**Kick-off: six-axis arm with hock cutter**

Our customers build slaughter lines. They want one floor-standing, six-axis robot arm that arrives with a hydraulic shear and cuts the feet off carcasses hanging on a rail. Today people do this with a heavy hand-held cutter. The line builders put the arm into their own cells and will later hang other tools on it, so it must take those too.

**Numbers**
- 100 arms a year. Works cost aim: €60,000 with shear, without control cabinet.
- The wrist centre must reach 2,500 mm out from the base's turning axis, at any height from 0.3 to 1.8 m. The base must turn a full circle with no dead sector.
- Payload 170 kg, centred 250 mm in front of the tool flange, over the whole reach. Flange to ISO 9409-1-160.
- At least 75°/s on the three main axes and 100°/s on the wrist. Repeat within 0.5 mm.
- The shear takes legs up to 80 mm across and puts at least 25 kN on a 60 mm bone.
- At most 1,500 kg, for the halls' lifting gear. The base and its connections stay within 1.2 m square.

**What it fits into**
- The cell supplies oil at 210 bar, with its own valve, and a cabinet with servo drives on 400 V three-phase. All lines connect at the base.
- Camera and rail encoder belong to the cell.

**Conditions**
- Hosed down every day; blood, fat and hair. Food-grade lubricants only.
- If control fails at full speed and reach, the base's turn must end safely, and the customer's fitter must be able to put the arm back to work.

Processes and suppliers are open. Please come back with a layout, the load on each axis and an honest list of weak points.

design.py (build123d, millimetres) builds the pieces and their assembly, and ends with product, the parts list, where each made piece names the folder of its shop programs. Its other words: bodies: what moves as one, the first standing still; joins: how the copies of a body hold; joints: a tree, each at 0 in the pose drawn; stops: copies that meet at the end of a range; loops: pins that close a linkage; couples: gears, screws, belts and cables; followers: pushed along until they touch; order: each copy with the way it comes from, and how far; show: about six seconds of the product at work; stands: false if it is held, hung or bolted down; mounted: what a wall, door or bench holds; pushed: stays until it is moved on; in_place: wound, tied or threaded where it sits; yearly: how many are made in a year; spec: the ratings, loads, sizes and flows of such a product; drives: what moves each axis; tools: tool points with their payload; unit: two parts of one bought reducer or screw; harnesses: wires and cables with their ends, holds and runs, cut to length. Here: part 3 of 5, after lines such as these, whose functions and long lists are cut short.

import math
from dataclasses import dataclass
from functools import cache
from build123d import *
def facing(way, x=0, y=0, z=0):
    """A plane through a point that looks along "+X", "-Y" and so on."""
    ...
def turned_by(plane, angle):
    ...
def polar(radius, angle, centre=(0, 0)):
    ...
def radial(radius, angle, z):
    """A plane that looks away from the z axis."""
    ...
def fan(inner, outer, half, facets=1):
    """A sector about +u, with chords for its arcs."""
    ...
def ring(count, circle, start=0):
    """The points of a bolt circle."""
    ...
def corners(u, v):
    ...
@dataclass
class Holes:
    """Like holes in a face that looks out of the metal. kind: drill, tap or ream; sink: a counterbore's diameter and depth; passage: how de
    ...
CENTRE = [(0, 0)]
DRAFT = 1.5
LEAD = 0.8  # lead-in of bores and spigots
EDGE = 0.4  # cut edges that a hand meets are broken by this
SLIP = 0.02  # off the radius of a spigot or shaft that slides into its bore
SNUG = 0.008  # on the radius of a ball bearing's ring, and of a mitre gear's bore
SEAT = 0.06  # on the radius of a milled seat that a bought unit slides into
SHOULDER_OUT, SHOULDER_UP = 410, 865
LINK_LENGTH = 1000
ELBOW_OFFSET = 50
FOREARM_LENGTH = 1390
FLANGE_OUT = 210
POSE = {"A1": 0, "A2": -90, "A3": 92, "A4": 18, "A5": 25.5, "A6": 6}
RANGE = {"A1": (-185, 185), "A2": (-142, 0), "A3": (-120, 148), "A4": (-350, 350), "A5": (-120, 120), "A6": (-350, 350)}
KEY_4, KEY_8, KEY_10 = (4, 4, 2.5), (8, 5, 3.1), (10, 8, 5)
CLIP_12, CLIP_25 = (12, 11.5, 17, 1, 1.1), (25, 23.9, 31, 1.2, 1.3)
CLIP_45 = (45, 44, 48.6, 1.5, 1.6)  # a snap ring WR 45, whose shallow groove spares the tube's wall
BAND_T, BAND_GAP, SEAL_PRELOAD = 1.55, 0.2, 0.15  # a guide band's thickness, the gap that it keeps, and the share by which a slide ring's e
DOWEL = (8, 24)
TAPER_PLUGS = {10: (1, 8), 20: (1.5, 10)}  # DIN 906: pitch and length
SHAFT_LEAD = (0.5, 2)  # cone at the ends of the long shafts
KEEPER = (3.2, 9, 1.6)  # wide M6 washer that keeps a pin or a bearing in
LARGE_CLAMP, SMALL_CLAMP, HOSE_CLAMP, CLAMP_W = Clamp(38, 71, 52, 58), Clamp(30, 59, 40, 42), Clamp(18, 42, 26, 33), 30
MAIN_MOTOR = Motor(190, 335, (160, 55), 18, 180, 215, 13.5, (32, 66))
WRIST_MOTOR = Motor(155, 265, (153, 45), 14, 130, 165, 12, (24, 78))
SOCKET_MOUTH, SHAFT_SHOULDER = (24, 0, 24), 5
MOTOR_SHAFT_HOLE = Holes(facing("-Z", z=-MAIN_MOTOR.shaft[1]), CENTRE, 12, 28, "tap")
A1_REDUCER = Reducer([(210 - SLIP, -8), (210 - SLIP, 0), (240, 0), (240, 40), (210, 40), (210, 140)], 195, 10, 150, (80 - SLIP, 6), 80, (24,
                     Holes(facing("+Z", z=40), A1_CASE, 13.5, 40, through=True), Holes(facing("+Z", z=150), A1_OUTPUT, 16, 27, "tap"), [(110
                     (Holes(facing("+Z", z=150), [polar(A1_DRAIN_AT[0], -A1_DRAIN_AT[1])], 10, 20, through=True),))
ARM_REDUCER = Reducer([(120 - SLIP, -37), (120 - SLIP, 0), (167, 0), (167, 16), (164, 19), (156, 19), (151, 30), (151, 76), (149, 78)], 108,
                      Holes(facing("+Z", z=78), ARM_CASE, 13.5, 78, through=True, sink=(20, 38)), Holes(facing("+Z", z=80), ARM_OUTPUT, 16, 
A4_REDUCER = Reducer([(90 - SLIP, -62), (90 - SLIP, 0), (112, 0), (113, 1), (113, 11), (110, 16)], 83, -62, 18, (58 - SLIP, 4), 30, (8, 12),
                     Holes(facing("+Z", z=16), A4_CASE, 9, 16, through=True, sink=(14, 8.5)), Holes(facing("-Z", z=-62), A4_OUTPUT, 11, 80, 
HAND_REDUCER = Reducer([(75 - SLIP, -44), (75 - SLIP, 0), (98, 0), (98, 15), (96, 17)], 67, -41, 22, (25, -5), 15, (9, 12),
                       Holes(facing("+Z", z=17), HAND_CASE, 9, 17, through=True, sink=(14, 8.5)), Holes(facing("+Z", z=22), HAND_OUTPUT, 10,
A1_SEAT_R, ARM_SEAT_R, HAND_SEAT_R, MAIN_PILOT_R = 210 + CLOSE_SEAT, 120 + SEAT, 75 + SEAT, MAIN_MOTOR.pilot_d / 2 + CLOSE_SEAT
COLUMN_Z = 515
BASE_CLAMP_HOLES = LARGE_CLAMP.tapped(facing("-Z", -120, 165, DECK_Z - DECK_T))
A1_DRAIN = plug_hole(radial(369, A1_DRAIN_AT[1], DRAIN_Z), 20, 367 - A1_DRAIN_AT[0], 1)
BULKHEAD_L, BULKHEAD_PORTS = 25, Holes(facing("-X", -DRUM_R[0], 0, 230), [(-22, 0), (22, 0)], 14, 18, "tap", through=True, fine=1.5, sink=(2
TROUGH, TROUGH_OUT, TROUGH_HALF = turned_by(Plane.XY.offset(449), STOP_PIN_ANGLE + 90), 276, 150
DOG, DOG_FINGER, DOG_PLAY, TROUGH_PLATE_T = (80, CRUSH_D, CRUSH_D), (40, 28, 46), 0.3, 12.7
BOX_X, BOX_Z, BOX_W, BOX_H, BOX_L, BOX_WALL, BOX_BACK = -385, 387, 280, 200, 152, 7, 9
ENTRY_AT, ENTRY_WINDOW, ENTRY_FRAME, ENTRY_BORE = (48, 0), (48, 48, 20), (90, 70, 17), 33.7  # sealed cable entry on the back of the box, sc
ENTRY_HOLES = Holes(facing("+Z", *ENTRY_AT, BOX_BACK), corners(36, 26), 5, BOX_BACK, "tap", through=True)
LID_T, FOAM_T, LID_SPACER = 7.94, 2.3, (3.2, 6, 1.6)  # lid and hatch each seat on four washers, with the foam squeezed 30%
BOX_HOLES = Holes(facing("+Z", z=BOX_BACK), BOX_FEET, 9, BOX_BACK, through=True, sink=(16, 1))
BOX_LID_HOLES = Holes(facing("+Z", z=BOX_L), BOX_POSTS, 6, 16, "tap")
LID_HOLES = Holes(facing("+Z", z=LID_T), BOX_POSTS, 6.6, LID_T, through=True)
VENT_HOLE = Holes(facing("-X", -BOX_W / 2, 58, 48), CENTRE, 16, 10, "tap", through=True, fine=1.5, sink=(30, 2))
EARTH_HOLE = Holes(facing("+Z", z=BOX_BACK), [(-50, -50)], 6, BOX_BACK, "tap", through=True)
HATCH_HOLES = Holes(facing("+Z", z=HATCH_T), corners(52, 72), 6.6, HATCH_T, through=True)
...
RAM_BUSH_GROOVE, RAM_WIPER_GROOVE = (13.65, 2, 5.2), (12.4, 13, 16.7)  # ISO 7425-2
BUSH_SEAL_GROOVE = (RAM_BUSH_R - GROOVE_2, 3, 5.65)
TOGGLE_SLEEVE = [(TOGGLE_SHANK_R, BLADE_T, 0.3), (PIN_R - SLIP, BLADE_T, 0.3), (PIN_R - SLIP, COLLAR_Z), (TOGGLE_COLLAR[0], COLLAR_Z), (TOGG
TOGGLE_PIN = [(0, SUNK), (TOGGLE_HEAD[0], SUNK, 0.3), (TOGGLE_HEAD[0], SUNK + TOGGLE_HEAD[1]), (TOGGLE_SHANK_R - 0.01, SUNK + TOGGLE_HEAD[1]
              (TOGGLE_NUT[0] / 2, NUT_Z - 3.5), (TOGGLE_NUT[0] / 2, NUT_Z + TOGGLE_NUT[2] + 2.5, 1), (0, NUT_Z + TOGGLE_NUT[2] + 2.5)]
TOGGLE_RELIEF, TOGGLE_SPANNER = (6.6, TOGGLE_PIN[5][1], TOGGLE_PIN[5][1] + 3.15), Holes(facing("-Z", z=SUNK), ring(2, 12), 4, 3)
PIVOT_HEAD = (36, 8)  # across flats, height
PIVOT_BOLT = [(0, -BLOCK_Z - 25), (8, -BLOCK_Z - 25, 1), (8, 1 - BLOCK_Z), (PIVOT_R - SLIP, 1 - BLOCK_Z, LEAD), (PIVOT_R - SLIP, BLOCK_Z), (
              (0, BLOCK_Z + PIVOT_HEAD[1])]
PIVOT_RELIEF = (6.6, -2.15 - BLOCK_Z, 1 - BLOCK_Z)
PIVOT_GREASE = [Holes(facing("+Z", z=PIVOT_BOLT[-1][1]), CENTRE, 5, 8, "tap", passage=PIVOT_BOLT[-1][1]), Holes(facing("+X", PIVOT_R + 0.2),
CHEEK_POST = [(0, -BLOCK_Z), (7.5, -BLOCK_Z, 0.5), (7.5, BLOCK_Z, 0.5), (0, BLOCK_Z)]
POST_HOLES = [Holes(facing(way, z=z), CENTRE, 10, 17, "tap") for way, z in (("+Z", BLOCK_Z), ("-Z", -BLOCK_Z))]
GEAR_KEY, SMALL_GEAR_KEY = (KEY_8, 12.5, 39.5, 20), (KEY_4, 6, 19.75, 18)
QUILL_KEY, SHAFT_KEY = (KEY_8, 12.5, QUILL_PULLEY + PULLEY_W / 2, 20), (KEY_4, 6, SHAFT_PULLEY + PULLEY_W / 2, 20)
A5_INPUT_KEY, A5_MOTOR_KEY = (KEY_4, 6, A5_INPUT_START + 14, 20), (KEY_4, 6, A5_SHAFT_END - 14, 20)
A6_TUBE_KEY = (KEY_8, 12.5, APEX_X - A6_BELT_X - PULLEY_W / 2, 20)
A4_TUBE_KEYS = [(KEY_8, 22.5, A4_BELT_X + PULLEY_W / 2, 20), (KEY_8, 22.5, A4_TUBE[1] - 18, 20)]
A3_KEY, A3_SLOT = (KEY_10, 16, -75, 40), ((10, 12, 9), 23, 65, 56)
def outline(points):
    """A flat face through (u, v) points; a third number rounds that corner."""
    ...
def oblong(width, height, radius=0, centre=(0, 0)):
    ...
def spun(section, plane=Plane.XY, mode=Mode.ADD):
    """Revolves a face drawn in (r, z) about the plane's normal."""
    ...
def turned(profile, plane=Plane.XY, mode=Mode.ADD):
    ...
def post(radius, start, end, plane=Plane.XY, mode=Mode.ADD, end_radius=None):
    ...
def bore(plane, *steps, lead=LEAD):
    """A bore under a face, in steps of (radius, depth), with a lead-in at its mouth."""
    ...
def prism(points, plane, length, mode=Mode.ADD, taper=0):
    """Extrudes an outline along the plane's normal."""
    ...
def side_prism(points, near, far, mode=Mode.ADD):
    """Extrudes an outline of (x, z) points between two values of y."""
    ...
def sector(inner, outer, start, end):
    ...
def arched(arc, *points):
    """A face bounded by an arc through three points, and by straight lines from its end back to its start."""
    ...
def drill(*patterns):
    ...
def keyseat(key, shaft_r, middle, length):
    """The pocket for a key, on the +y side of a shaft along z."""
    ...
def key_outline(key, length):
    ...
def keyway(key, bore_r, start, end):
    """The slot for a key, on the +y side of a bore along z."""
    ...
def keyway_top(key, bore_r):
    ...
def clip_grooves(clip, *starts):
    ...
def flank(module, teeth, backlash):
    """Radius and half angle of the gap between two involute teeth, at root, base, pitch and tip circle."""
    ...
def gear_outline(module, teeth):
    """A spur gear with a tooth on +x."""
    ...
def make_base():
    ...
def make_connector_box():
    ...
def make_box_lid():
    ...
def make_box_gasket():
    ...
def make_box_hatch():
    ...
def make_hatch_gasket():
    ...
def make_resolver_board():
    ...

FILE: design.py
# ---------------------------------------------------------------- forearm

def forearm_section(x, half, bottom, top, corner, wall=0):
    """A rounded box whose top and bottom fall away from the parting at y = 0."""
    half, bottom, top, corner = half - wall, bottom + wall, top - wall, max(corner - wall, 6)
    fall = (half - corner) * math.tan(math.radians(DRAFT + 0.5))
    edges = []
    for side in (1, -1):
        upper, lower = ([(side * y, z) for y, z in (polar(corner, a, (half - corner, level)) for a in angles)]
                        for level, angles in ((top - fall - corner, (88, 45, 0)), (bottom + fall + corner, (0, -45, -88))))
        edges += [Edge.make_line((0, top), upper[0]), Edge.make_three_point_arc(*upper), Edge.make_line(upper[2], lower[0]),
                  Edge.make_three_point_arc(*lower), Edge.make_line(lower[2], (0, bottom))]
    return facing("+X", x) * Face(Wire(edges))


@cache
def forearm_skin():
    elbow = facing("+Y", z=-ELBOW_OFFSET)
    with BuildPart() as part:
        loft([forearm_section(*row) for row in FOREARM_ROWS], ruled=True)
        post(TUBE_R + 0.5, FOREARM_ROWS[-1][0], HOUSING_END, facing("+X"))
        for way, sign in (("-Y", 1), ("+Y", -1)):
            prism([(x - 3 * (x == REAR_X), sign * z) for x, z in MOTOR_BLOCK], facing(way), MOTOR_BLOCK_Y, taper=1.1)
        turned([(0, ELBOW_SEAT), (157, ELBOW_SEAT), (159, 0), (131, 30), (126, A3_MOTOR_Y), (0, A3_MOTOR_Y)], elbow)
        spun(outline([(0, -88), (LOAD_BOSS_R - 3, -88), (LOAD_BOSS_R, -1.5, 4), (0, 0)]), LOAD_BOSS)
        with BuildSketch(facing("-Y", y=-60)):
            SlotCenterPoint(tuple((a + b) / 2 for a, b in zip(*BUFFER_PAD)), BUFFER_PAD[0], 36)
        extrude(amount=-60 - BUFFER_PAD_Y, taper=3)
        # pads for the cable clamps
        for name, clamp in (("near", SMALL_CLAMP), ("far", SMALL_CLAMP), ("hose", HOSE_CLAMP)):
            seat = FOREARM_HOLES[f"{name} clamp"].face
            prism(oblong(CLAMP_W - 2, clamp.length - 2, 5), seat.reverse(), abs(seat.origin.Y), taper=-DRAFT)
        prism([(-105, -251), (-85, -257), (-62, -190), (-84, -190)], facing("-Y"), 78, taper=DRAFT)
        # striker for the A3 buffers
        striker = turned_by(FOREARM_HOLES["case"].face.offset(-3), STRIKER_ANGLE)
        prism(fan(*STRIKER), striker, ELBOW_SEAT - LINK_INNER - 2, taper=1.2)
        prism(fan(145, *STRIKER[1:]), striker.reverse(), -ELBOW_SEAT - 3, taper=-1.2)
    return part.part


@cache
def forearm_room():
    """The hollow for belts and shafts"""
    elbow = facing("+Y", z=-ELBOW_OFFSET)
    with BuildPart() as part:
        loft([forearm_section(*row, FOREARM_WALL) for row in FOREARM_ROWS], ruled=True)
        post(150, HOUSING_END - 24, HOUSING_END, facing("+X"), Mode.SUBTRACT)
        side_prism([(REAR_X + REAR_WALL, -276), (-166, -276), (-149, -200), (-147, 230), (-168, 316), (REAR_X + REAR_WALL, 322)], -68, 68)
        turned([(0, -100), (152, -100), (152, -46), (134, GEARBOX_WALL[1]), (0, GEARBOX_WALL[1])], elbow, Mode.SUBTRACT)
        side_prism(tube(-17, 17, 80, 260), -100, GEARBOX_WALL[1] - 2, Mode.SUBTRACT)
        side_prism(oblong(17.5, 96, 4, (A4_BEARING_X + 7.25, 0)), -100, 100, Mode.SUBTRACT)
        prism(oblong(88, MOTOR_PITCH + 88, 43.5, (0, MOTOR_PITCH / 2)), facing("+X", A4_BELT_X - 11), PULLEY_W + 13)
        post(36, A4_BELT_X, A4_BEARING_X, facing("+X"))
        post(TUBE_SPIGOT - 4, HOUSING_END - 30, HOUSING_END + 60, facing("+X"))
        post(60, 50, A3_MOTOR_Y + 50, elbow, end_radius=56)
        for z in WRIST_PILOTS:
            post(WRIST_MOTOR.pilot_d / 2 - 4, REAR_X - 50, REAR_X + REAR_WALL + 1, facing("+X", z=z))
    return part.part


def make_forearm_housing():
    with BuildPart() as part:
        add(forearm_skin())
        add(forearm_room(), mode=Mode.SUBTRACT)
        prism(oblong(200, 800), facing("-X", REAR_X), 10, Mode.SUBTRACT)
        post(169, 0, 30, FOREARM_HOLES["case"].face, Mode.SUBTRACT)
        bore(FOREARM_HOLES["case"].face, (ARM_SEAT_R, GEARBOX_WALL[0] - ELBOW_SEAT), (23.5, 47), (19, 54))
        bore(FOREARM_HOLES["A3 motor"].face, (MAIN_PILOT_R, 5))
        bore(FOREARM_HOLES["front"].face, (TUBE_SPIGOT + SEAT, 24))
        bore(FOREARM_HOLES["keepers"].face, (34, 13.5), (30, 17.5))
        for z, radius in WRIST_PILOTS.items():
            bore(facing("-X", REAR_X, 0, z), (radius, REAR_WALL))
        drill(*FOREARM_HOLES.values(), LOAD_HOLES, A3_FILLER, A3_DRAIN, KEY_SPOT, *KEY_PORTS)
    return part.part


def extension_room():
    inner, hole = TUBE_R - FOREARM_WALL, TUBE_SPIGOT - 8
    return [(hole, EXTENSION_L - TUBE_FLANGE), (inner, EXTENSION_L - TUBE_FLANGE, 10), (inner, TUBE_FLANGE + 2, 10), (hole, TUBE_FLANGE + 2)]

def make_arm_extension():
    hole = TUBE_SPIGOT - 8
    with BuildPart() as part:
        spun(outline([(hole, -4), (TUBE_SPIGOT - SLIP - LEAD, -4), (TUBE_SPIGOT - SLIP, LEAD - 4), (TUBE_SPIGOT - SLIP, 0), (TUBE_R, 0), (TUBE_R, EXTENSION_L), (hole, EXTENSION_L), *extension_room()]))
        chamfer(part.edges().filter_by(GeomType.CIRCLE).group_by(SortBy.RADIUS)[-1], EDGE)
        bore(EXTENSION_HOLES["front"].face, (TUBE_SPIGOT, 6))
        groove(*WASHER_SEAT, inside=True)
        drill(*EXTENSION_HOLES.values())
    return part.part


# ---------------------------------------------------------------- wrist

def leg_outline(rear, radius, corner):
    return [(rear, -radius, corner), (radius, -radius, radius - 0.5), (radius, radius, radius - 0.5), (rear, radius, corner)]


@cache
def fork_skin():
    with BuildPart() as plan:
        prism(FORK_PLAN, Plane.XY, 100, taper=1.1)
        mirror(about=Plane.XY)
    with BuildPart() as part:
        side_prism(leg_outline(FORK_X, LEG_R, 1), LEG_JOINT, 40)
        loft([facing("-Y", y=y) * outline(leg_outline(FORK_X, r, 1)) for y, r in FAR_LEG_ROWS], ruled=True)
        add(plan.part, mode=Mode.INTERSECT)
        post(LEG_R - 1, FORK_X, -280, facing("+X"))
    return part.part


@cache
def fork_room():
    """The chambers for the mitre gears and the belts"""
    with BuildPart() as part:
        prism([(-290, -62, 8), (-184 + 5, -62, 4), (-184 + 5, 50, 20), (-150, 112, 8), (-290, 100, 12)], Plane.XY.offset(-70), 140)
        side_prism(leg_outline(BELT_ROOM[0] + 2, BELT_ROOM[1], 12), LEG_JOINT - 50, -SLEEVE_SEAT - 3)
        post(SLEEVE_R - 4, -100, -50, facing("+Y", CROSS_X))
        turned([(0, FORK_X - 50), (54, FORK_X - 50), (54, CROSS_X - SLEEVE_SEAT - 3), (SLEEVE_R - 4, CROSS_X - SLEEVE_SEAT - 3), (SLEEVE_R - 4, -280), (0, -280)], facing("+X"))
    return part.part


def make_wrist_fork():
    with BuildPart() as part:
        add(fork_skin())
        add(fork_room(), mode=Mode.SUBTRACT)
        side_prism(leg_outline(BELT_ROOM[0], BELT_ROOM[1] + 1, 12), LEG_JOINT, -SLEEVE_SEAT, Mode.SUBTRACT)
        prism(oblong(300, 80, 39.9, (40, FAR_LEG[0] - 40)), Plane.XY.offset(-110), 220, Mode.SUBTRACT)
        bore(FORK_HOLES["output"].face, (58, CROSS_X - SLEEVE_SEAT - FORK_X))
        bore(FORK_HOLES["rear sleeve"].face, (SLEEVE_R, 24))
        bore(FORK_HOLES["cross sleeve"].face, (SLEEVE_R, 36))
        bore(FORK_HOLES["tilt sleeve"].face, (SLEEVE_R, 13))
        post(PLUG_R + 1, -PLUG_T, 10, FORK_HOLES["far leg"].face, Mode.SUBTRACT)
        bore(FORK_HOLES["far leg"].face, (25, 33), lead=0)
        post(FORK_SPOT_R, 0, 5, FORK_SPOT, Mode.SUBTRACT)
        drill(*FORK_HOLES.values())
    return part.part


def make_wrist_cover():
    with BuildPart() as part:
        prism(leg_outline(LEG_REAR, LEG_R, COVER_BLEND + 1), Plane.XY, COVER_H)
        fillet(part.faces().sort_by(Axis.Z)[-1].edges(), COVER_BLEND)
        prism(leg_outline(BELT_ROOM[0], BELT_ROOM[1] + 1, 12), Plane.XY, COVER_H - COVER_WALL, Mode.SUBTRACT)
        drill(COVER_HOLES)
    return part.part


def make_wrist_gasket():
    with BuildPart() as part:
        prism(leg_outline(LEG_REAR + 1, LEG_R - 1, 8), Plane.XY, GASKET_T)
        prism(leg_outline(BELT_ROOM[0], BELT_ROOM[1] + 1, 12), Plane.XY, GASKET_T, Mode.SUBTRACT)
        drill(COVER_HOLES)
    return part.part


def leg_sweep():
    """The outline, in the head's (x, z), that the near leg of the fork passes over."""
    reach, swing = LEG_R + 3, 180 - RANGE["A5"][1]
    apex = (reach / math.sin(math.radians(swing)), 0)
    return [polar(110, -swing, apex), apex, polar(110, swing, apex), (-110, 110), (-110, -110)]


@cache
def head_skin():
    with BuildPart() as part:
        spun(arched([(0, -HEAD_R), (HEAD_R, 0), (0, HEAD_R)]), facing("+Y"))
        post(NOSE_R - 1, 0, A5_SEAT, facing("+Y"))
        post(NOSE_R, 0, A6_SEAT, facing("+X"))
        prism(oblong(*NOSE_RIB, 6, [size / 2 for size in NOSE_RIB]), Plane.XY.offset(40), NOSE_RIB[1] - 40, taper=DRAFT)
        side_prism(leg_sweep(), -120, HEAD_FLAT, Mode.SUBTRACT)
    return part.part


@cache
def head_room():
    """The chamber for the mitre gears, with a core print through each seat"""
    with BuildPart() as part:
        spun(outline([(0, -130), (44, -130), (44, -53), (68, -53, 10), (90, -15, 30), (90, 25, 30), (78, 54, 4), (71, 54), (71, 140), (0, 140)]), facing("+Y"))
        turned([(0, 0), (52, 0), (52, 80), (71, 104), (71, A6_SEAT + 50), (0, A6_SEAT + 50)], facing("+X"))
    return part.part


def make_wrist_head():
    with BuildPart() as part:
        add(head_skin())
        add(head_room(), mode=Mode.SUBTRACT)
        post(NOSE_R + 1, 0, 30, HEAD_HOLES["A5 case"].face, Mode.SUBTRACT)
        for seat in ("A5 case", "A6 case"):
            bore(HEAD_HOLES[seat].face, (HAND_SEAT_R, 45))
        bore(facing("-Y", y=HEAD_FLAT), HEAD_SEAT)
        drill(*HEAD_HOLES.values())
    return part.part


# ---------------------------------------------------------------- turned and milled pieces of the arm

def groove(floor, start, end, inside=False):
    lip = floor / 2 if inside else floor + 10
    turned([(floor, start), (lip, start), (lip, end), (floor, end)], mode=Mode.SUBTRACT)


def lathe_piece(profile, grooves=(), inner_grooves=(), holes=()):
    with BuildPart() as part:
        turned(profile)
        for size in grooves:
            groove(*size)
        for size in inner_grooves:
            groove(*size, inside=True)
        drill(*holes)
    return part.part


def tube(inner, outer, start, end):
    return [(inner, start), (outer, start), (outer, end), (inner, end)]


def long_shaft(inner, outer, start, end):
    fall, length = SHAFT_LEAD
    return [(inner, start), (outer - fall, start), (outer, start + length), (outer, end - length), (outer - fall, end), (inner, end)]


def make_stop_pin():
    return lathe_piece(STOP_PIN)


def make_reducer_cap():
    return lathe_piece(REDUCER_CAP, [CAP_GROOVE])


def make_cable_tube():
    return lathe_piece(CABLE_TUBE, holes=[CABLE_TUBE_HOLES])


def make_centre_gear():
    with BuildPart() as part:
        prism(gear_outline(GEAR_MODULE, GEAR_TEETH), Plane.XY, GEAR_W)
        bore(Plane.XY.offset(GEAR_W), (GEAR_BORE_R, GEAR_W))
        bore(facing("-Z"), (GEAR_BORE_R, 2))
        drill(GEAR_HOLES)
    return part.part


def make_a1_pinion():
    with BuildPart() as part:
        prism(gear_outline(GEAR_MODULE, PINION_TEETH), Plane.XY, PINION_W)
        turned([(16, PINION_W), *PINION_BLANK[3:]])
        bore(facing("-Z"), (16, PINION_L))
        keyway(KEY_10, 16, 0, PINION_L)
    return part.part


def make_elbow_cover():
    return lathe_piece(ELBOW_COVER, [ELBOW_GROOVE], holes=[ELBOW_SCREW])


def make_core_plug():
    return lathe_piece(CORE_PLUG, [CORE_PLUG_GROOVE])


def make_balancer_barrel():
    return lathe_piece(BARREL, inner_grooves=[GAS_ROOM], holes=[GAS_PORT, BURST_PORT, GAUGE_PORT, BARREL_HOLES])


def make_balancer_gland():
    return lathe_piece(GLAND, [GLAND_GROOVE, GLAND_RELIEF], [*ROD_SEAL_GROOVES, *ROD_BAND_GROOVES, ROD_WIPER_GROOVE, OIL_CHAMBER], [GLAND_SPANNER, GLAND_FILLER])


def make_balancer_piston():
    return lathe_piece(GAS_PISTON, [*GAS_PISTON_GROOVES, PISTON_GREASE_GROOVE], holes=GAS_PISTON_HOLES.values())


def make_balancer_rod():
    return lathe_piece(ROD, ROD_RELIEFS)


def rod_eye_outline():
    return arched([polar(ROD_EYE_R, a) for a in (-100, 0, 100)], (-ROD_EYE_L, 24), (-ROD_EYE_L, -24))


def make_rod_eye():
    with BuildPart() as part:
        prism(rod_eye_outline(), Plane.XY, ROD_EYE_W)
        bore(Plane.XY.offset(ROD_EYE_W), (FRONT_PIN_R + BUSH_WALL, ROD_EYE_W))
        drill(ROD_EYE_HOLE)
    return part.part


def make_rear_pin():
    return lathe_piece(REAR_PIN, [REAR_PIN_RELIEF])


def make_front_pin():
    return lathe_piece(FRONT_PIN, holes=[PULLER_HOLE, FRONT_PIN_GREASE])


def make_rear_bush():
    return lathe_piece(REAR_BUSH, inner_grooves=[REAR_BUSH_GROOVE])


def make_front_bush():
    return lathe_piece(FRONT_BUSH, inner_grooves=[*FRONT_BUSH_GROOVES, FRONT_GREASE_GROOVE])


def make_a3_input_shaft():
    with BuildPart() as part:
        turned(A3_SHAFT)
        keyseat(*A3_KEY)
        keyseat(*A3_SLOT)
    return part.part


def make_forearm_spacer():
    return lathe_piece(SPACER, holes=[*SPACER_HOLES.values(), *A4_PORTS])


def make_a4_drive_tube():
    with BuildPart() as part:
        turned(long_shaft(15.5, 22.5, *A4_TUBE))
        drill(TUBE_MOUTH)
        for z in TUBE_NEEDLES:
            post(16, z, z + TUBE_NEEDLE_W, mode=Mode.SUBTRACT)
        clip_grooves(CLIP_45, *A4_CLIPS)
        for key in A4_TUBE_KEYS:
            keyseat(*key)
    return part.part


def make_a6_drive_tube():
    with BuildPart() as part:
        turned(long_shaft(7.7, 12.5, QUILL_START, A6_TUBE_END))
        drill(*NEEDLE_SEATS)
        clip_grooves(CLIP_25, *QUILL_CLIPS[:2])
        keyseat(*GEAR_KEY)
        keyseat(*A6_TUBE_KEY)
    return part.part


def keyed_shaft(profile, clip, grooves, *keys, necks=()):
    with BuildPart() as part:
        turned(profile)
        for size in necks:
            groove(*size)
        clip_grooves(clip, *grooves)
        for key in keys:
            keyseat(*key)
    return part.part


def make_a5_drive_shaft():
    return keyed_shaft(long_shaft(0, 6, SHAFT_START, A5_SHAFT_END), CLIP_12, DRIVE_CLIPS, SMALL_GEAR_KEY, A5_MOTOR_KEY, necks=STEADY_GROOVES)


def make_quill():
    return keyed_shaft(QUILL, CLIP_25, QUILL_CLIPS, GEAR_KEY, QUILL_KEY)


def make_cross_shaft():
    return keyed_shaft(CROSS_SHAFT, CLIP_12, CROSS_CLIPS, SMALL_GEAR_KEY, SHAFT_KEY)


def make_a5_input_shaft():
    return keyed_shaft(A5_INPUT_SHAFT, CLIP_12, INPUT_CLIPS, A5_INPUT_KEY, SHAFT_KEY)


def make_bearing_sleeve():
    with BuildPart() as part:
        turned(SLEEVE)
        groove(*SLEEVE_GROOVE, inside=True)
        groove(*SLEEVE_SEAL_GROOVE)
        prism(oblong(SLEEVE_FLATS, 3 * SLEEVE_FLANGE_R), Plane.XY, SLEEVE_END, Mode.INTERSECT)
        drill(SLEEVE_HOLES)
    return part.part


def make_bearing_spacer():
    return lathe_piece(BEARING_SPACER)


def make_steady_bush():
    with BuildPart() as part:
        turned(STEADY)
        prism(oblong(STEADY_SLIT, 10, centre=(0, 5)), Plane.XY, STEADY[-1][1], Mode.SUBTRACT)
    return part.part


def make_centring_plug():
    return lathe_piece(CENTRING_PLUG, holes=[PLUG_HOLES])


def make_tool_flange():
    with BuildPart() as part:
        turned(TOOL_FLANGE)
        groove(*FLANGE_GROOVE)
        chamfer(part.edges(Select.LAST).filter_by(GeomType.CIRCLE).group_by(SortBy.RADIUS)[-1], EDGE)
        drill(*FLANGE_HOLES.values())
    return part.part


# ---------------------------------------------------------------- shear

def make_shear_adapter():
    with BuildPart() as part:
        turned(ADAPTER)
        # flat that leaves room for the hose's coupling
        prism(tube(BLOCK_Y, ADAPTER_R + 1, -ADAPTER_R, ADAPTER_R), Plane.XY, ADAPTER_T, Mode.SUBTRACT)
        drill(*ADAPTER_HOLES.values())
    return part.part


def body_outline():
    side = [(CHEEK[-1][0], TONGUE_Y), (BLOCK_END, BLOCK_Y), (ADAPTER_T, BLOCK_Y)]
    return arched([polar(TONGUE_R, a, (PIVOT_X, 0)) for a in (-72, 0, 72)], *side, *((x, -y) for x, y in side[::-1]))


def make_shear_body():
    with BuildPart() as part:
        prism(body_outline(), Plane.XY.offset(-BLOCK_Z), 2 * BLOCK_Z)
        side_prism(SLIDEWAY, -BLOCK_Y, BLOCK_Y, Mode.SUBTRACT)
        for y in (-BORE_Y, BORE_Y):
            bore(facing("-X", ADAPTER_T, y), *CYLINDER_STEPS, lead=0)
            post(RELIEF[0], RELIEF[1], RELIEF[1] + RELIEF_CONE, facing("+X", ADAPTER_T, y), Mode.SUBTRACT, BORE_R)
            post(RAM_BUSH_R + SEAT_CONE[0], 0, SEAT_CONE[1], facing("+X", BORE_END, y), Mode.SUBTRACT, RAM_BUSH_R)
        shoulders = part.faces().filter_by_position(Axis.X, BORE_END + BUSH_SEAT - 0.1, BORE_END + BUSH_SEAT + 0.1)
        fillet([face.outer_wire().edge() for face in shoulders], SEAT_ROOT_R)
        drill(*BODY_HOLES.values(), *CHEEK_THREADS["+Z"], *CHEEK_THREADS["-Z"])
    return part.part


def make_shear_piston():
    return lathe_piece(RAM, [RAM_GROOVE, RAM_BAND_GROOVE, RAM_RELIEF], holes=[RAM_SPANNER])


def make_piston_bush():
    return lathe_piece(RAM_BUSH, [BUSH_SEAL_GROOVE], [RAM_BUSH_GROOVE, RAM_WIPER_GROOVE])


def make_yoke():
    with BuildPart() as part:
        prism(YOKE, Plane.XY.offset(-JAW_Z), 2 * JAW_Z)
        for face in TRUNNIONS:
            post(PIN_R - SLIP, 0, TRUNNION_H, face)
        drill(YOKE_HOLES)
    return part.part


def toggle_outline():
    with BuildSketch() as sketch:
        SlotCenterPoint((TOGGLE_L / 2, 0), (TOGGLE_L, 0), 2 * TOGGLE_R)
    return sketch.face()


def make_toggle_link():
    with BuildPart() as part:
        prism(toggle_outline(), Plane.XY, BLADE_T)
        drill(TOGGLE_HOLES, TOGGLE_GREASE)
    return part.part


def make_toggle_pin():
    return lathe_piece(TOGGLE_PIN, [TOGGLE_RELIEF], holes=[TOGGLE_SPANNER])


def make_toggle_sleeve():
    return lathe_piece(TOGGLE_SLEEVE)


def blade_outline():
    with BuildSketch() as sketch:
        add(outline(BLADE))
        with Locations((THROAT_X, 0)):
            Circle(THROAT_R, mode=Mode.SUBTRACT)
    return sketch.faces().sort_by(SortBy.AREA)[-1]


def bevel_arcs(z):
    """The bevel at a height, as (centre, radius, first and last angle): along the throat, and its run-out."""
    back = (z - EDGE_LAND) / math.tan(math.radians(BEVEL))
    return [((THROAT_X, 0), THROAT_R + back, 5, BEVEL_END), (polar(THROAT_R - BEVEL_RUN_OUT, BEVEL_END, (THROAT_X, 0)), BEVEL_RUN_OUT + back, BEVEL_END, BEVEL_END + 150)]


def bevel_section(z):
    along, out = ([polar(radius, angle, centre) for angle in (first, (first + last) / 2, last)] for centre, radius, first, last in bevel_arcs(z))
    return Plane.XY.offset(z) * Face(Wire([Edge.make_three_point_arc(*along), Edge.make_three_point_arc(*out), Edge.make_line(out[-1], along[0])]))

def make_blade():
    with BuildPart() as part:
        prism(blade_outline(), Plane.XY, BLADE_T)
        loft([bevel_section(z) for z in (-1, BLADE_T + 1)], ruled=True, mode=Mode.SUBTRACT)
        post(TONGUE_R, BLADE_T, BOSS_H)
        width = TIP_DEPTH / math.tan(math.radians(TIP_SLOPE))
        prism([(0, -width), (0, width), (2 * TIP_DEPTH, width)], radial(TIP_SPAN[0], TIP_ANGLE, 0), TIP_SPAN[1] - TIP_SPAN[0], Mode.SUBTRACT)
        drill(*BLADE_HOLES.values())
    return part.part


def make_pivot_bolt():
    with BuildPart() as part:
        turned(PIVOT_BOLT)
        groove(*PIVOT_RELIEF)
        drill(*PIVOT_GREASE)
        prism(hexagon(PIVOT_HEAD[0]), Plane.XY.offset(PIVOT_BOLT[0][1]), PIVOT_BOLT[-1][1] - PIVOT_BOLT[0][1], Mode.INTERSECT)
    return part.part


def make_cheek_plate():
    with BuildPart() as part:
        prism([(x, -y) for x, y in CHEEK] + CHEEK[::-1], Plane.XY, CHEEK_T)
        drill(*CHEEK_HOLES)
    return part.part


def make_hose_bracket():
    with BuildPart() as part:
        prism(BRACKET, Plane.XY, BRACKET_T)
        drill(BRACKET_HOLES, BRACKET_THREADS)
    return part.part


def bronze_ring(outer, pin_r):
    with BuildPart() as part:
        with BuildSketch():
            Circle(outer)
            Circle(pin_r + 0.15, mode=Mode.SUBTRACT)
        extrude(amount=SLIPPER_T)
    return part.part


def make_slipper_ring():
    return bronze_ring(TOGGLE_R - 1, PIN_R)


def make_thrust_ring():
    return bronze_ring(TONGUE_R, PIVOT_BUSH[0])


def make_cheek_post():
    return lathe_piece(CHEEK_POST, holes=POST_HOLES)


# ---------------------------------------------------------------- bought units

def bearing_starts(unit):
    return unit.back + 4, unit.case[-1][1] - 9 - unit.bearing[1]


@cache
def reducer_case(unit):
    inner, back = unit.carrier_r + 0.5, unit.case[0][1]
    closed = [(inner, unit.back - 0.5), (unit.input_r + 0.5, unit.back - 0.5), (unit.input_r + 0.5, back)]
    rear = {A1_REDUCER: [(inner, 8), (204, 8), (204, back)], A4_REDUCER: [(inner, back)]}.get(unit, closed)
    return lathe_piece([*rear, *unit.case, (inner, unit.case[-1][1])], holes=[unit.case_holes])


def input_collar(unit, play=0):
    """The bearing that locates the input in the carrier."""
    return tube(unit.input_r - 1, unit.input_r + 6 + play, unit.back + 12 - play, unit.back + 24 + play)


@cache
def reducer_carrier(unit):
    hole, (pilot_r, pilot_h), front = min(unit.input_r, 55) + 0.05, unit.pilot, unit.case[-1][1]
    inside = [(unit.input_r + 0.05, unit.back)] if unit.input_r < 55 else [(hole, 90), (unit.input_r + 0.05, 90), (unit.input_r + 0.05, unit.back)]
    profile = [*inside, (unit.carrier_r, unit.back, 1), (unit.carrier_r, unit.output, 1), (pilot_r, unit.output), (pilot_r, unit.output + pilot_h), (hole, unit.output + pilot_h)]
    with BuildPart() as part:
        turned(profile)
        for z in bearing_starts(unit):
            turned(tube(unit.carrier_r - unit.bearing[0] - 0.05, unit.carrier_r, z - 0.05, z + unit.bearing[1] + 0.05), mode=Mode.SUBTRACT)
        turned(input_collar(unit, 0.05), mode=Mode.SUBTRACT)
        turned(tube(unit.carrier_r - 4, unit.carrier_r, front - 7, front - 1), mode=Mode.SUBTRACT)
        drill(unit.output_holes, unit.dowel_holes, *unit.ports)
    return part.part


def main_bearing(unit):
    return plain_ring(unit.carrier_r - unit.bearing[0], unit.carrier_r + 0.5, unit.bearing[1])


def output_seal(unit):
    return lip_seal(unit.carrier_r - 4.6, unit.carrier_r + 0.5, 5)


@cache
def input_sleeve(unit, key, bore_r, start, end):
    with BuildPart() as part:
        turned([(bore_r, start, 0.5), (unit.input_r, start), (unit.input_r, end), (bore_r, end, 0.5)])
        turned(input_collar(unit))
        keyway(key, bore_r, start, end)
    return part.part


def make_a1_reducer_input():
    seat = COLUMN_Z - GEAR_Z
    with BuildPart() as part:
        turned([(54, seat - 5), (GEAR_BORE_R - SLIP, seat - 5, LEAD), (GEAR_BORE_R - SLIP, seat), (A1_REDUCER.input_r, seat), (A1_REDUCER.input_r, 89.9), (54, 89.9)])
        turned(input_collar(A1_REDUCER))
        drill(A1_INPUT_HOLES)
    return part.part


def make_a6_reducer_input():
    end, shoulder = A6_SEAT + 12, SLEEVE_BEARINGS[0]
    with BuildPart() as part:
        turned([(0, QUILL_START), (12.5, QUILL_START, 0.5), (12.5, shoulder), (HAND_REDUCER.input_r, shoulder), (HAND_REDUCER.input_r, end), (0, end)])
        turned(input_collar(HAND_REDUCER), Plane.XY.offset(A6_SEAT))
        clip_grooves(CLIP_25, QUILL_CLIPS[0])
        keyseat(*GEAR_KEY)
    return part.part


def motor_room(motor):
    """Radius of the bore, and where the magnets, the brake and the cap begin."""
    cap = motor.length - motor.cap[1]
    return motor.side * 0.3, 44, cap - 42, cap


def cut_square(side, cut, notch=0):
    h = side / 2
    corner = [(h, h - cut), (h - cut, h - cut, notch), (h - cut, h)] if notch else [(h, h - cut), (h - cut, h)]
    return [(su * p[0], sv * p[1], *p[2:]) for su, sv in corners(1, 1) for p in corner[::su * sv]]


def motor_outline(motor):
    """The body, with its corners cut away over the flange's screws."""
    return cut_square(motor.side, motor.side / 2 - motor.circle / math.sqrt(8) + 11, 16)


def socket_seats(motor):
    """Power and resolver socket, on the motor's +y side."""
    return [facing("+Y", x, motor.side / 2, motor.length - motor.cap[1] - back).location for x, back in ((-20, 62), (20, 22))]


@cache
def motor_stator(motor):
    room, magnets, _, cap = motor_room(motor)
    with BuildPart() as part:
        prism(cut_square(motor.side, 10), Plane.XY, motor.flange)
        prism(motor_outline(motor), Plane.XY, cap)
        post(motor.pilot_d / 2 - SLIP, -3.5, 0)
        turned([(0, -4), (18.05, -4), (18.05, magnets - 0.1), (room, magnets - 0.1), (room, cap), (0, cap)], mode=Mode.SUBTRACT)
        drill(Holes(Plane.XY.offset(motor.flange), ring(4, motor.circle, 45), motor.hole_d, motor.flange, through=True))
    return part.part


@cache
def motor_rotor(motor, plug_in=False):
    """With a keyed shaft, or with a keyed socket that a 12 mm shaft plugs into."""
    room, magnets, brake, cap = motor_room(motor)
    r, length = (18, 8) if plug_in else (motor.shaft[0] / 2, motor.shaft[1])
    key = KEY_10 if motor is MAIN_MOTOR else KEY_8
    with BuildPart() as part:
        turned([(0, -length), (r - 0.008, -length, LEAD), (r - 0.008, -2), (0, -2)])  # h6
        turned([(0, -SHAFT_SHOULDER), (18, -SHAFT_SHOULDER), (18, magnets), (room - 1, magnets), (room - 1, brake - 0.1), (14, brake - 0.1), (14, cap + 22), (0, cap + 22)])
        if plug_in:
            bore(facing("-Z", z=-length), (6.01, length + 28))
            keyway(KEY_4, 6, -length, 28)
        else:
            prism(key_outline(key, length - 10), facing("+Y", 0, r - key[2], -length / 2 - 1), key[1])
        if motor is MAIN_MOTOR:
            drill(MOTOR_SHAFT_HOLE)
    return part.part


def motor_brake(motor):
    room, _, brake, cap = motor_room(motor)
    return plain_ring(14.05, room, cap - brake)


@cache
def motor_resolver(motor):
    with BuildPart() as part:
        prism(cut_square(motor.cap[0], 26), Plane.XY, motor.cap[1])
        chamfer(part.faces().sort_by(Axis.Z)[-1].edges(), 3)
        prism(motor_outline(motor), Plane.XY, motor.cap[1], Mode.INTERSECT)
        turned([(0, 0), (14.5, 0), (14.5, 24), (50, 24), (50, motor.cap[1] - 6), (0, motor.cap[1] - 6)], mode=Mode.SUBTRACT)
    return part.part


@cache
def make_motor_socket():
    """Angled M23 socket; its mouth looks along +x."""
    with BuildPart() as part:
        prism(oblong(28, 28, 4), Plane.XY, 4)
        turned([(0, 0), (12, 0), (12, SOCKET_MOUTH[2] + 8, 4), (0, SOCKET_MOUTH[2] + 8)])
        turned([(0, -14), (13, -14, 4), (13, SOCKET_MOUTH[0]), (0, SOCKET_MOUTH[0])], facing("+X", z=SOCKET_MOUTH[2]))
    return part.part


@cache
def mitre_gear(size, key, bore_r):
    """A straight mitre gear whose axis meets its mate's at the origin, with a gap on +x."""
    module, teeth, width, front, back, hub, (nose_r, nose) = size
    pitch_r, slant = module * teeth / 2, math.sqrt(0.5)
    toe = 1 - width * slant / pitch_r

    def on_back_cone(height):
        return pitch_r + height * slant, pitch_r - height * slant
    tip, under = on_back_cone(module), on_back_cone(-2.4 * module)
    side = [(*on_back_cone(r - pitch_r / slant), a / slant) for r, a in flank(module, teeth / slant, 0.3)]
    side.append((*on_back_cone(1.3 * module), side[-1][2] * 1.1))
    gap = [Vector(*polar(r, way * a), z) for way in (1, -1) for r, z, a in side[::way]]
    gap = [p * (pitch_r / slant / p.dot(Vector(slant, 0, slant))) for p in gap]
    cutter = Solid.make_loft([Wire.make_polygon([p * share for p in gap]) for share in (toe - 0.1, 1.05)], ruled=True)
    with BuildPart() as part:
        turned([(nose_r, front + nose), (2 * pitch_r * toe - front - nose, front + nose), (tip[0] * toe, tip[1] * toe), tip, under, (nose_r, under[1])])
        turned([(bore_r - SNUG, front), (nose_r, front), (nose_r, under[1]), (hub, under[1]), (hub, back), (bore_r - SNUG, back, 0.4)])
        add([cutter.rotate(Axis.Z, 360 * k / teeth) for k in range(teeth)], mode=Mode.SUBTRACT)
        keyway(key, bore_r, front - 1, back)
    return part.part


def set_screw_hole(bore_r):
    """Over a pulley's key."""
    return Holes(facing("+Y", 0, PULLEY_R, PULLEY_W / 2), CENTRE, 6, PULLEY_R - keyway_top(KEY_8, bore_r), "tap", through=True)


@cache
def pulley(key, bore_r, tapped=False):
    """With one flange, at z = 0: the two pulleys of a belt have theirs on opposite sides."""
    pitch, edges = 360 / PULLEY_TEETH, []
    for k in range(PULLEY_TEETH):
        a = k * pitch
        edges += [Edge.make_three_point_arc(polar(PULLEY_R, a - 4.2), polar(PULLEY_R - 2.7, a), polar(PULLEY_R, a + 4.2)), Edge.make_line(polar(PULLEY_R, a + 4.2), polar(PULLEY_R, a + pitch - 4.2))]
    with BuildPart() as part:
        prism(Face(Wire(edges)), Plane.XY, PULLEY_W)
        post(PULLEY_R + 3.5, 0, 1.5)
        post(bore_r + 0.01, 0, PULLEY_W, mode=Mode.SUBTRACT)
        keyway(key, bore_r, 0, PULLEY_W)
        if tapped:
            drill(set_screw_hole(bore_r))
    return part.part


def belt_outline(centres, radius, roller):
    """Round two pulleys, and under a roller that presses on the belt's back."""
    if not roller:
        return outline(oblong(centres + 2 * radius, 2 * radius, radius - 0.01, (centres / 2, 0)))
    reach, far = PULLEY_R + BELT_T + ROLLER_R + 0.02, (centres, 0)
    fall, rise = (math.degrees(math.asin(reach / math.hypot(span, roller[1])) - math.atan2(roller[1], span)) for span in (roller[0], centres - roller[0]))
    arcs = [[polar(r, a, centre) for a in angles] for r, centre, angles in
            ((radius, (0, 0), (90 - fall, 180, 270)), (radius, far, (-90, 0, 90 + rise)), (reach - radius, roller, (rise - 90, -90, -90 - fall)))]
    return Face(Wire([edge for arc, after in zip(arcs, arcs[1:] + arcs[:1]) for edge in (Edge.make_three_point_arc(*arc), Edge.make_line(arc[2], after[0]))]))


@cache
def belt(centres, roller=None):
    plane = Plane.XY.offset((PULLEY_W - BELT_W) / 2)
    with BuildPart() as part:
        prism(belt_outline(centres, PULLEY_R + BELT_T, roller), plane, BELT_W)
        prism(belt_outline(centres, PULLEY_R + 0.02, roller), plane, BELT_W, Mode.SUBTRACT)
    return part.part


@cache
def make_roller_hub():
    with BuildPart() as part:
        post(9, 0, ROLLER_Z[0])
        post(14, *ROLLER_Z, facing("+Z", ECCENTRIC))
        drill(ROLLER_HOLE, Holes(ROLLER_HOLE.face, [(12, 0)], 4, 6))
    return part.part


@cache
def plain_ring(inner, outer, width):
    return lathe_piece(tube(inner, outer, 0, width))


@cache
def lip_seal(inner, outer, width):
    return lathe_piece([(inner, 0), (inner + 1.2, 0), (inner + 1.8, width - 1.5), (outer - 1.5, width - 1.5), (outer - 1.5, 0), (outer, 0), (outer, width), (inner + 0.6, width), (inner, 1.5)])


@cache
def open_ring(inner, outer, width, gap=30):
    with BuildPart() as part:
        prism(sector(inner, outer, gap / 2 - 90, 270 - gap / 2), Plane.XY, width)
    return part.part


def circlip(clip):
    return open_ring(clip[1] / 2, clip[2] / 2, clip[3])


@cache
def o_ring(inner_d, cord):
    with BuildPart() as part:
        Torus((inner_d + cord) / 2, cord / 2)
    return part.part


@cache
def key_piece(key, length, square):
    """For a seat of that length; one with square ends fills its straight part."""
    with BuildPart() as part:
        prism(oblong(key[0], length - key[0]) if square else key_outline(key, length), facing("+Y"), key[1])
    return part.part


def seated_key(key, shaft_r, middle, length, square=False):
    return Pos(0, shaft_r - key[2], middle) * key_piece(key, length, square)


def hexagon(across_flats):
    return ring(6, across_flats / math.cos(math.radians(30)))


@cache
def cap_screw(d, length):
    """ISO 4762"""
    head, socket = {3: (5.5, 2.5), 4: (7, 3), 5: (8.5, 4), 6: (10, 5), 8: (13, 6), 10: (16, 8), 12: (18, 10), 16: (24, 14)}[d]
    with BuildPart() as part:
        turned([(0, -length), (d / 2, -length, 0.6), (d / 2, 0), (head / 2, 0), (head / 2, d, d / 11), (0, d)])
        prism(hexagon(socket), Plane.XY.offset(0.45 * d), d, Mode.SUBTRACT)
    return part.part


@cache
def hex_screw(d, length):
    """ISO 4017"""
    flats, height = {6: (10, 4), 8: (13, 5.3), 10: (16, 6.4)}[d]
    with BuildPart() as part:
        prism(hexagon(flats), Plane.XY, height)
        turned([(0, 0), (flats, 0), (flats / 2, height), (0, height)], mode=Mode.INTERSECT)
        turned([(0, -length), (d / 2, -length, 0.6), (d / 2, 0), (0, 0)])
    return part.part


@cache
def set_screw(d, length):
    """ISO 4026"""
    with BuildPart() as part:
        turned([(0, -length), (d / 2, -length, 0.6), (d / 2, 0), (0, 0)])
        prism(hexagon(d / 2), facing("-Z"), d / 2, Mode.SUBTRACT)
    return part.part


@cache
def hex_nut(d, flats, height):
    with BuildPart() as part:
        prism(hexagon(flats), Plane.XY, height)
        turned([(d / 2, 0), (flats / 2, 0), (flats, height / 2), (flats / 2, height), (d / 2, height)], mode=Mode.INTERSECT)
    return part.part


def lock_nut(d, flats, height):
    """ISO 7040"""
    with BuildPart() as part:
        add(hex_nut(d, flats, height))
        turned([(d / 2, height), (0.47 * flats, height), (0.4 * flats, height + 0.3 * d), (d / 2, height + 0.3 * d)])
    return part.part


@cache
def fitting(d, length, flats, nose=(0, 0), passage=0, height=7):
    """A plug, valve, nipple or coupler: thread, hexagon, and a nose of some diameter and length."""
    with BuildPart() as part:
        turned([(0, -length), (d / 2, -length, 0.6), (d / 2, 0), (0, 0)])
        prism(hexagon(flats), Plane.XY, height)
        if nose[0]:
            turned([(0, height), (nose[0] / 2, height), (nose[0] / 2, height + nose[1], nose[0] / 12), (0, height + nose[1])])
        if passage:
            post(passage / 2, -length, height + nose[1], mode=Mode.SUBTRACT)
    return part.part


@cache
def taper_plug(d):
    length = TAPER_PLUGS[d][1]
    with BuildPart() as part:
        turned([(0, -length), (d / 2, -length, 0.6), (d / 2, 0), (0, 0)])
        prism(hexagon(d / 2), facing("-Z"), length / 2, Mode.SUBTRACT)
    return part.part


@cache
def dowel(d, length):
    """ISO 2338"""
    return lathe_piece([(0, 0), (d / 2, 0, d / 10), (d / 2, length, d / 10), (0, length)])


@cache
def make_a2_buffer():
    with BuildPart() as part:
        prism(oblong(*BUFFER[:2], 5), Plane.XY, BUFFER[2])
        drill(BUFFER_INSERT)
    return part.part


@cache
def make_a3_buffer():
    return lathe_piece([(0, -15), (5, -15, 0.6), (5, 0), (ELBOW_BUFFER[0], 0), (*ELBOW_BUFFER, 2), (0, ELBOW_BUFFER[1])])


def make_cable_entry():
    with BuildPart() as part:
        prism(oblong(*ENTRY_FRAME[:2], 6), Plane.XY, ENTRY_FRAME[2])
        post(ENTRY_BORE / 2, 0, ENTRY_FRAME[2], mode=Mode.SUBTRACT)
        drill(Holes(Plane.XY.offset(ENTRY_FRAME[2]), ENTRY_HOLES.points, 5.5, ENTRY_FRAME[2], through=True))
    return part.part


@cache
def slide_seal(size, track_r):
    """A seal or wiper in its groove, as high as it is before the rod or the bore squeezes it."""
    floor, start, end = size
    lip = floor + (track_r - floor) / (1 - SEAL_PRELOAD)
    return lathe_piece([(floor, start + 0.2, 0.8), (lip, start + 0.2, 0.8), (lip, end - 0.2, 0.8), (floor, end - 0.2, 0.8)])


@cache
def guide_band(size, track_r):
    floor, start, end = size
    with BuildPart() as part:
        prism(sector(*sorted((floor, track_r + math.copysign(0.03, floor - track_r))), 3, 357), Plane.XY.offset(start + 0.05), end - start - 0.1)
    return part.part


@cache
def make_standoff():
    with BuildPart() as part:
        prism(hexagon(5.5), Plane.XY, STANDOFF)
        post(1.5, -4, 0)
        drill(STANDOFF_THREAD)
    return part.part


@cache
def pipe_clamp(clamp):
    with BuildPart() as part:
        prism(oblong(CLAMP_W, clamp.length, 4), Plane.XY, clamp.height)
        post(clamp.bore / 2, -CLAMP_W, CLAMP_W, facing("+X", z=clamp.height / 2), Mode.SUBTRACT)
        drill(clamp.holes)
    return part.part


def make_power_socket():
    """Han 24 B bulkhead housing with its inserts."""
    with BuildPart() as part:
        prism(oblong(43, 140, 4), Plane.XY, 4)
        prism(oblong(38, 116, 5), Plane.XY, 28)
        prism(oblong(32, 108, 3), Plane.XY.offset(14), 14, Mode.SUBTRACT)
        prism(oblong(34, 108, 3), facing("-Z"), POWER_SOCKET_BACK)
        drill(Holes(Plane.XY.offset(4), POWER_SOCKET_HOLES.points, 4.5, 4, through=True))
    return part.part


# ---------------------------------------------------------------- where the pieces stand

def at(way, x=0, y=0, z=0, turn=0):
    return facing(way, x, y, z).location * Rot(0, 0, turn)


def up(z):
    return Pos(0, 0, z)


def flipped(z):
    return up(z) * Rot(0, 180, 0)


def in_groove(size):
    return up((size[1] + size[2]) / 2)


def screws(frame, holes, screw, lift=0):
    return [frame * seat * screw for seat in holes.seats(lift)]


def plugs(d):
    return [frame * port.face.location * up(TAPER_PLUGS[d][1] + 2 * port.pitch - port.depth) for frame, port in PORTS if port.d == d]


WORLD = Location()
BOX = at("-X", BOX_X, 0, BOX_Z)
LID = BOX * up(BOX_L + LID_SPACER[2])
HATCH_SEAT = LID * HATCH_THREADS.face.location * up(LID_SPACER[2])
PCB = HATCH_SEAT * STANDOFF_HOLES.face.location * up(STANDOFF)
LINK = Pos(SHOULDER_OUT, 0, SHOULDER_UP) * Rot(0, POSE["A2"] + 90, 0)
FOREARM = LINK * up(LINK_LENGTH) * Rot(0, POSE["A3"] - 90, 0) * up(ELBOW_OFFSET)
WRIST = FOREARM * Pos(FOREARM_LENGTH, 0, 0) * Rot(POSE["A4"], 0, 0)
HEAD = WRIST * Rot(0, POSE["A5"], 0)
TOOL = HEAD * Pos(FLANGE_OUT, 0, 0) * Rot(POSE["A6"], 0, 0)
FLANGE = TOOL * at("+X")

A1_UNIT = at("-Z", z=COLUMN_Z)
ARM_UNITS = [LINK * at("+Y", y=LINK_FACE), FOREARM * FOREARM_HOLES["case"].face.location]
ARM_CARRIERS = [at("+Y", SHOULDER_OUT, LINK_FACE, SHOULDER_UP), LINK * at("-Y", 0, ELBOW_SEAT, LINK_LENGTH)]
A4_UNIT, A4_CARRIER = FOREARM * at("+X", SPACER_END), WRIST * at("+X", SPACER_END - FOREARM_LENGTH)
A5_UNIT, A5_CARRIER = HEAD * at("+Y", y=A5_SEAT), WRIST * at("+Y", y=A5_SEAT)
A6_UNIT, A6_CARRIER = HEAD * at("+X", A6_SEAT), TOOL * at("+X", A6_SEAT - FLANGE_OUT)

MAIN_MOTORS = [at("+Z", 0, A1_MOTOR_Y, A1_MOTOR_Z, 90), at("+Y", SHOULDER_OUT, A2_MOTOR_Y, SHOULDER_UP), FOREARM * at("+Y", 0, A3_MOTOR_Y, -ELBOW_OFFSET, 90)]
MAIN_ROTORS = [MAIN_MOTORS[0] * Rot(0, 0, 180 / PINION_TEETH), *MAIN_MOTORS[1:]]
A3_AXLE = MAIN_ROTORS[2] * up(-A3_MOTOR_Y)
ARM_INPUTS = [MAIN_ROTORS[1] * up(LINK_FACE - A2_MOTOR_Y), A3_AXLE * flipped(ELBOW_SEAT)]
WRIST_MOTORS = [FOREARM * at("-X", REAR_X, 0, z, -90 - MOTOR_CLOCK) for z in (MOTOR_PITCH, 0, -MOTOR_PITCH)]  # A4, A5, A6
MAIN_SOCKETS = [motor * seat * Rot(0, 0, turn) for motor, turn in zip(MAIN_MOTORS, (180, 180, 90)) for seat in socket_seats(MAIN_MOTOR)]
WRIST_SOCKETS = [motor * seat * Rot(0, 0, 90) for motor in WRIST_MOTORS for seat in socket_seats(WRIST_MOTOR)]

BALANCER = Pos(*BALANCER_AT) * Rot(0, -BALANCER_TILT, 0)
BARREL_AT = BALANCER * at("+X", EYE_FACE)
GLAND_AT = BARREL_AT * up(BARREL_L)
ROD_AT = BALANCER * at("+X", BALANCER_LENGTH - ROD_EYE_L - ROD_L)
ROD_EYE_AT = BALANCER * at("+Y", BALANCER_LENGTH, -ROD_EYE_W / 2)
GAS_PISTON_AT, FRONT_PIN_AT = ROD_AT * up(-PISTON_L), LINK * at("+Y", LEVER_PIN[0], LINK_INNER, LEVER_PIN[1], 180)
REAR_BUSHES = [BALANCER * at("+Y", y=10 - EYE_W / 2), BALANCER * at("-Y", y=EYE_W / 2 + 4.7)]

# The three gear cartridges of the wrist: along the forearm, across it, and on the A5 axis
SLEEVES = [WRIST * at("-X", CROSS_X), WRIST * at("-Y", CROSS_X), WRIST * at("-Y")]
QUILLS = [WRIST * at("-X", CROSS_X, turn=270 + POSE["A4"]), WRIST * at("-Y", CROSS_X, turn=180 + 180 / LARGE_MITRE[1]), HEAD * at("-Y")]
SHAFTS = [QUILLS[0], WRIST * at("-Y", CROSS_X, turn=180 + 180 / SMALL_MITRE[1]), WRIST * at("-Y")]
A6_INPUT = HEAD * at("+X", turn=180 + 180 / LARGE_MITRE[1])
MITRES = QUILLS + [A6_INPUT]
A4_AXLE = FOREARM * at("+X")
A4_SHAFT = A4_AXLE * Rot(0, 0, -90)
REAR_PULLEYS = [*((motor * flipped(REAR_X - x), 12) for motor, x in zip(WRIST_MOTORS[::2], (A4_BELT_X, A6_BELT_X))),
                (A4_SHAFT * flipped(A4_BELT_X + PULLEY_W), 22.5), (QUILLS[0] * up(A6_TUBE_KEY[2] - PULLEY_W / 2), 12.5)]  # place, radius of the bore
ROLLER_SEATS = [WRIST * seat for seat in FORK_HOLES["rollers"].seats()]
ROLLER_HUBS = [ROLLER_SEATS[0], ROLLER_SEATS[1] * up(ROLLER_SPACER) * Rot(0, 0, 180)]
ROLLERS = [hub * Pos(ECCENTRIC, 0, ROLLER_Z[0]) for hub in ROLLER_HUBS]
COVER_AT, PLUG_AT = WRIST * at("-Y", y=LEG_JOINT - GASKET_SET), WRIST * at("+Y", y=FAR_LEG[1])

SIDES = [TOOL, TOOL * Rot(180, 0, 0)]  # upper and lower half of the shear
CHEEKS = [side * up(BLOCK_Z) for side in SIDES]
BRACKET_AT = CHEEKS[1] * up(CHEEK_T)
BLADES = [side * Pos(PIVOT_X, 0, BLADE_GAP) for side in SIDES]
TOGGLES = [side * Pos(YOKE_PIN_X, BORE_Y, TOGGLE_Z) * Rot(0, 0, TOGGLE_ANGLE) for side in SIDES]
RAMS = [TOOL * at("+X", ADAPTER_T, y) for y in (-BORE_Y, BORE_Y)]

ELBOW_COVER_AT, CORE_PLUGS = LINK * at("-Y", 0, CUP_COVER - 3, LINK_LENGTH), [LINK * at("+Y", 0, LINK_INNER, z) for z in CORE_HOLES]
KEEPERS = [(LINK, LINK_HOLES["keeper"]), (FOREARM, FOREARM_HOLES["keepers"])]
EARTHS = [frame * holes.seats()[0] for frame, holes in ((BOX, EARTH_HOLE), (WORLD, COLUMN_HOLES["earth"]), (LINK, LINK_HOLES["earth"]), (FOREARM, FOREARM_HOLES["earth"]),
                                                        (LID, LID_EARTH_HOLE))]
DOG_AT, CAP_AT = TROUGH.location * Pos(0, TROUGH_OUT, -DOG_PLAY), LINK * at("+Y", y=LINK_FACE - CAP_SEAT)
PORTS = [*((WORLD, port) for port in (A1_DRAIN, *A2_PORTS)), *((FOREARM, port) for port in (A3_FILLER, A3_DRAIN, *KEY_PORTS)), *((A4_AXLE * up(EXTENSION_END), port) for port in A4_PORTS),
         (GLAND_AT, GLAND_FILLER)]
# One dowel clocks each reducer's output; the four at A5 carry its peak torque, in holes that are reamed through fork and carrier together
DOWELS = [frame * seat for frame, unit, count in ((A1_UNIT, A1_REDUCER, 1), *((carrier, ARM_REDUCER, 1) for carrier in ARM_CARRIERS), (A4_CARRIER, A4_REDUCER, 1),
                                                  (A5_CARRIER, HAND_REDUCER, 4), (A6_CARRIER, HAND_REDUCER, 1)) for seat in unit.dowel_holes.seats(-DOWEL[1] / 2)[:count]]
GUARD_AT = LINK * at("-Y", y=LINK_INNER + SADDLE_H + GUARD_T)

CLAMPS = {
    "base": (LARGE_CLAMP, BASE_CLAMP_HOLES.face.location),
    "column": (LARGE_CLAMP, COLUMN_HOLES["clamp"].face.location),
    **{name: (SMALL_CLAMP, LINK * LINK_HOLES[f"{name} clamp"].face.location) for name in ("lower", "upper")},
    **{name: (SMALL_CLAMP, FOREARM * FOREARM_HOLES[f"{name} clamp"].face.location) for name in ("near", "far")},
    "forearm": (HOSE_CLAMP, FOREARM * FOREARM_HOLES["hose clamp"].face.location),
    "fork": (HOSE_CLAMP, WRIST * FORK_SPOT.location),
    "shear": (HOSE_CLAMP, BRACKET_AT * BRACKET_THREADS.face.location),
}

if __name__ == "__main__":
    sleeve, quill, spacer, steady, core_plug, rear_bush = make_bearing_sleeve(), make_quill(), make_bearing_spacer(), make_steady_bush(), make_core_plug(), make_rear_bush()
    piston, piston_bush, toggle, toggle_pin, blade = make_shear_piston(), make_piston_bush(), make_toggle_link(), make_toggle_pin(), make_blade()
    cheek, cheek_post, slipper, thrust_ring, toggle_sleeve = make_cheek_plate(), make_cheek_post(), make_slipper_ring(), make_thrust_ring(), make_toggle_sleeve()
    flush_nipple, cone_nipple = fitting(10, 6.5, 12, height=3), fitting(5, 5.5, 7, (6.5, 6.5), height=3)
    assembly = Compound(children=[
        WORLD * make_base(),  # Base-1
        BOX * make_connector_box(),  # Connector box-1
        *screws(BOX, BOX_HOLES, cap_screw(8, 20)),  # Box screw
        *screws(BOX, VENT_HOLE, fitting(16, 7, 24, (46, 52))),  # Breather
        BOX * ENTRY_HOLES.face.location * make_cable_entry(),  # Cable entry-1
        *screws(BOX, ENTRY_HOLES, cap_screw(5, 25), ENTRY_FRAME[2]),  # Entry screw
        BOX * up(BOX_L) * make_box_gasket(),  # Box gasket-1
        *screws(BOX, BOX_LID_HOLES, plain_ring(*LID_SPACER)),  # Lid spacer
        *screws(LID, HATCH_THREADS, plain_ring(*LID_SPACER)),  # Lid spacer
        LID * make_box_lid(),  # Box lid-1
        *screws(LID, LID_HOLES, cap_screw(6, 20)),  # Lid screw
        LID * HATCH_THREADS.face.location * make_hatch_gasket(),  # Hatch gasket-1
        HATCH_SEAT * make_box_hatch(),  # Box hatch-1
        *screws(HATCH_SEAT, HATCH_HOLES, cap_screw(6, 16)),  # Hatch screw
        *screws(HATCH_SEAT, STANDOFF_HOLES, make_standoff()),  # Standoff
        PCB * make_resolver_board(),  # Resolver board-1
        *screws(PCB, BOARD_HOLES, cap_screw(3, 6)),  # Board screw
        LID * POWER_SOCKET_HOLES.face.location * make_power_socket(),  # Power socket-1
        *screws(LID, POWER_SOCKET_HOLES, cap_screw(4, 10), 4),  # Socket screw
        *screws(LID, DATA_SOCKET_HOLE, fitting(20, DATA_SOCKET_BACK, 25, (23, 16))),  # Data socket
        *[seat * plain_ring(3.2, 5.5, 0.7) for seat in EARTHS],  # Earth washer
        *[seat * up(0.7) * cap_screw(6, 8) for seat in EARTHS],  # Earth screw
        *[washer for frame, holes in KEEPERS for washer in screws(frame, holes, plain_ring(*KEEPER))],  # Keeper washer
        *[screw for frame, holes in KEEPERS for screw in screws(frame, holes, hex_screw(6, 10), KEEPER[2])],  # Keeper screw
        *[seat * pipe_clamp(clamp) for clamp, seat in CLAMPS.values() if clamp is LARGE_CLAMP],  # Large cable clamp
        *[seat * pipe_clamp(clamp) for clamp, seat in CLAMPS.values() if clamp is SMALL_CLAMP],  # Small cable clamp
        *[seat * pipe_clamp(clamp) for clamp, seat in CLAMPS.values() if clamp is HOSE_CLAMP],  # Hose clamp
        *screws(WORLD, BULKHEAD_PORTS, fitting(14, BULKHEAD_L, 19, (11, 16), 5)),  # Bulkhead coupler
        *[screw for name, (clamp, seat) in CLAMPS.items() if name != "shear" for screw in screws(seat, clamp.holes, cap_screw(6, 40))],  # Clamp screw

        A1_UNIT * reducer_case(A1_REDUCER),  # A1 reducer case-1
        A1_UNIT * reducer_carrier(A1_REDUCER),  # A1 reducer carrier-1
        A1_UNIT * make_a1_reducer_input(),  # A1 reducer input-1
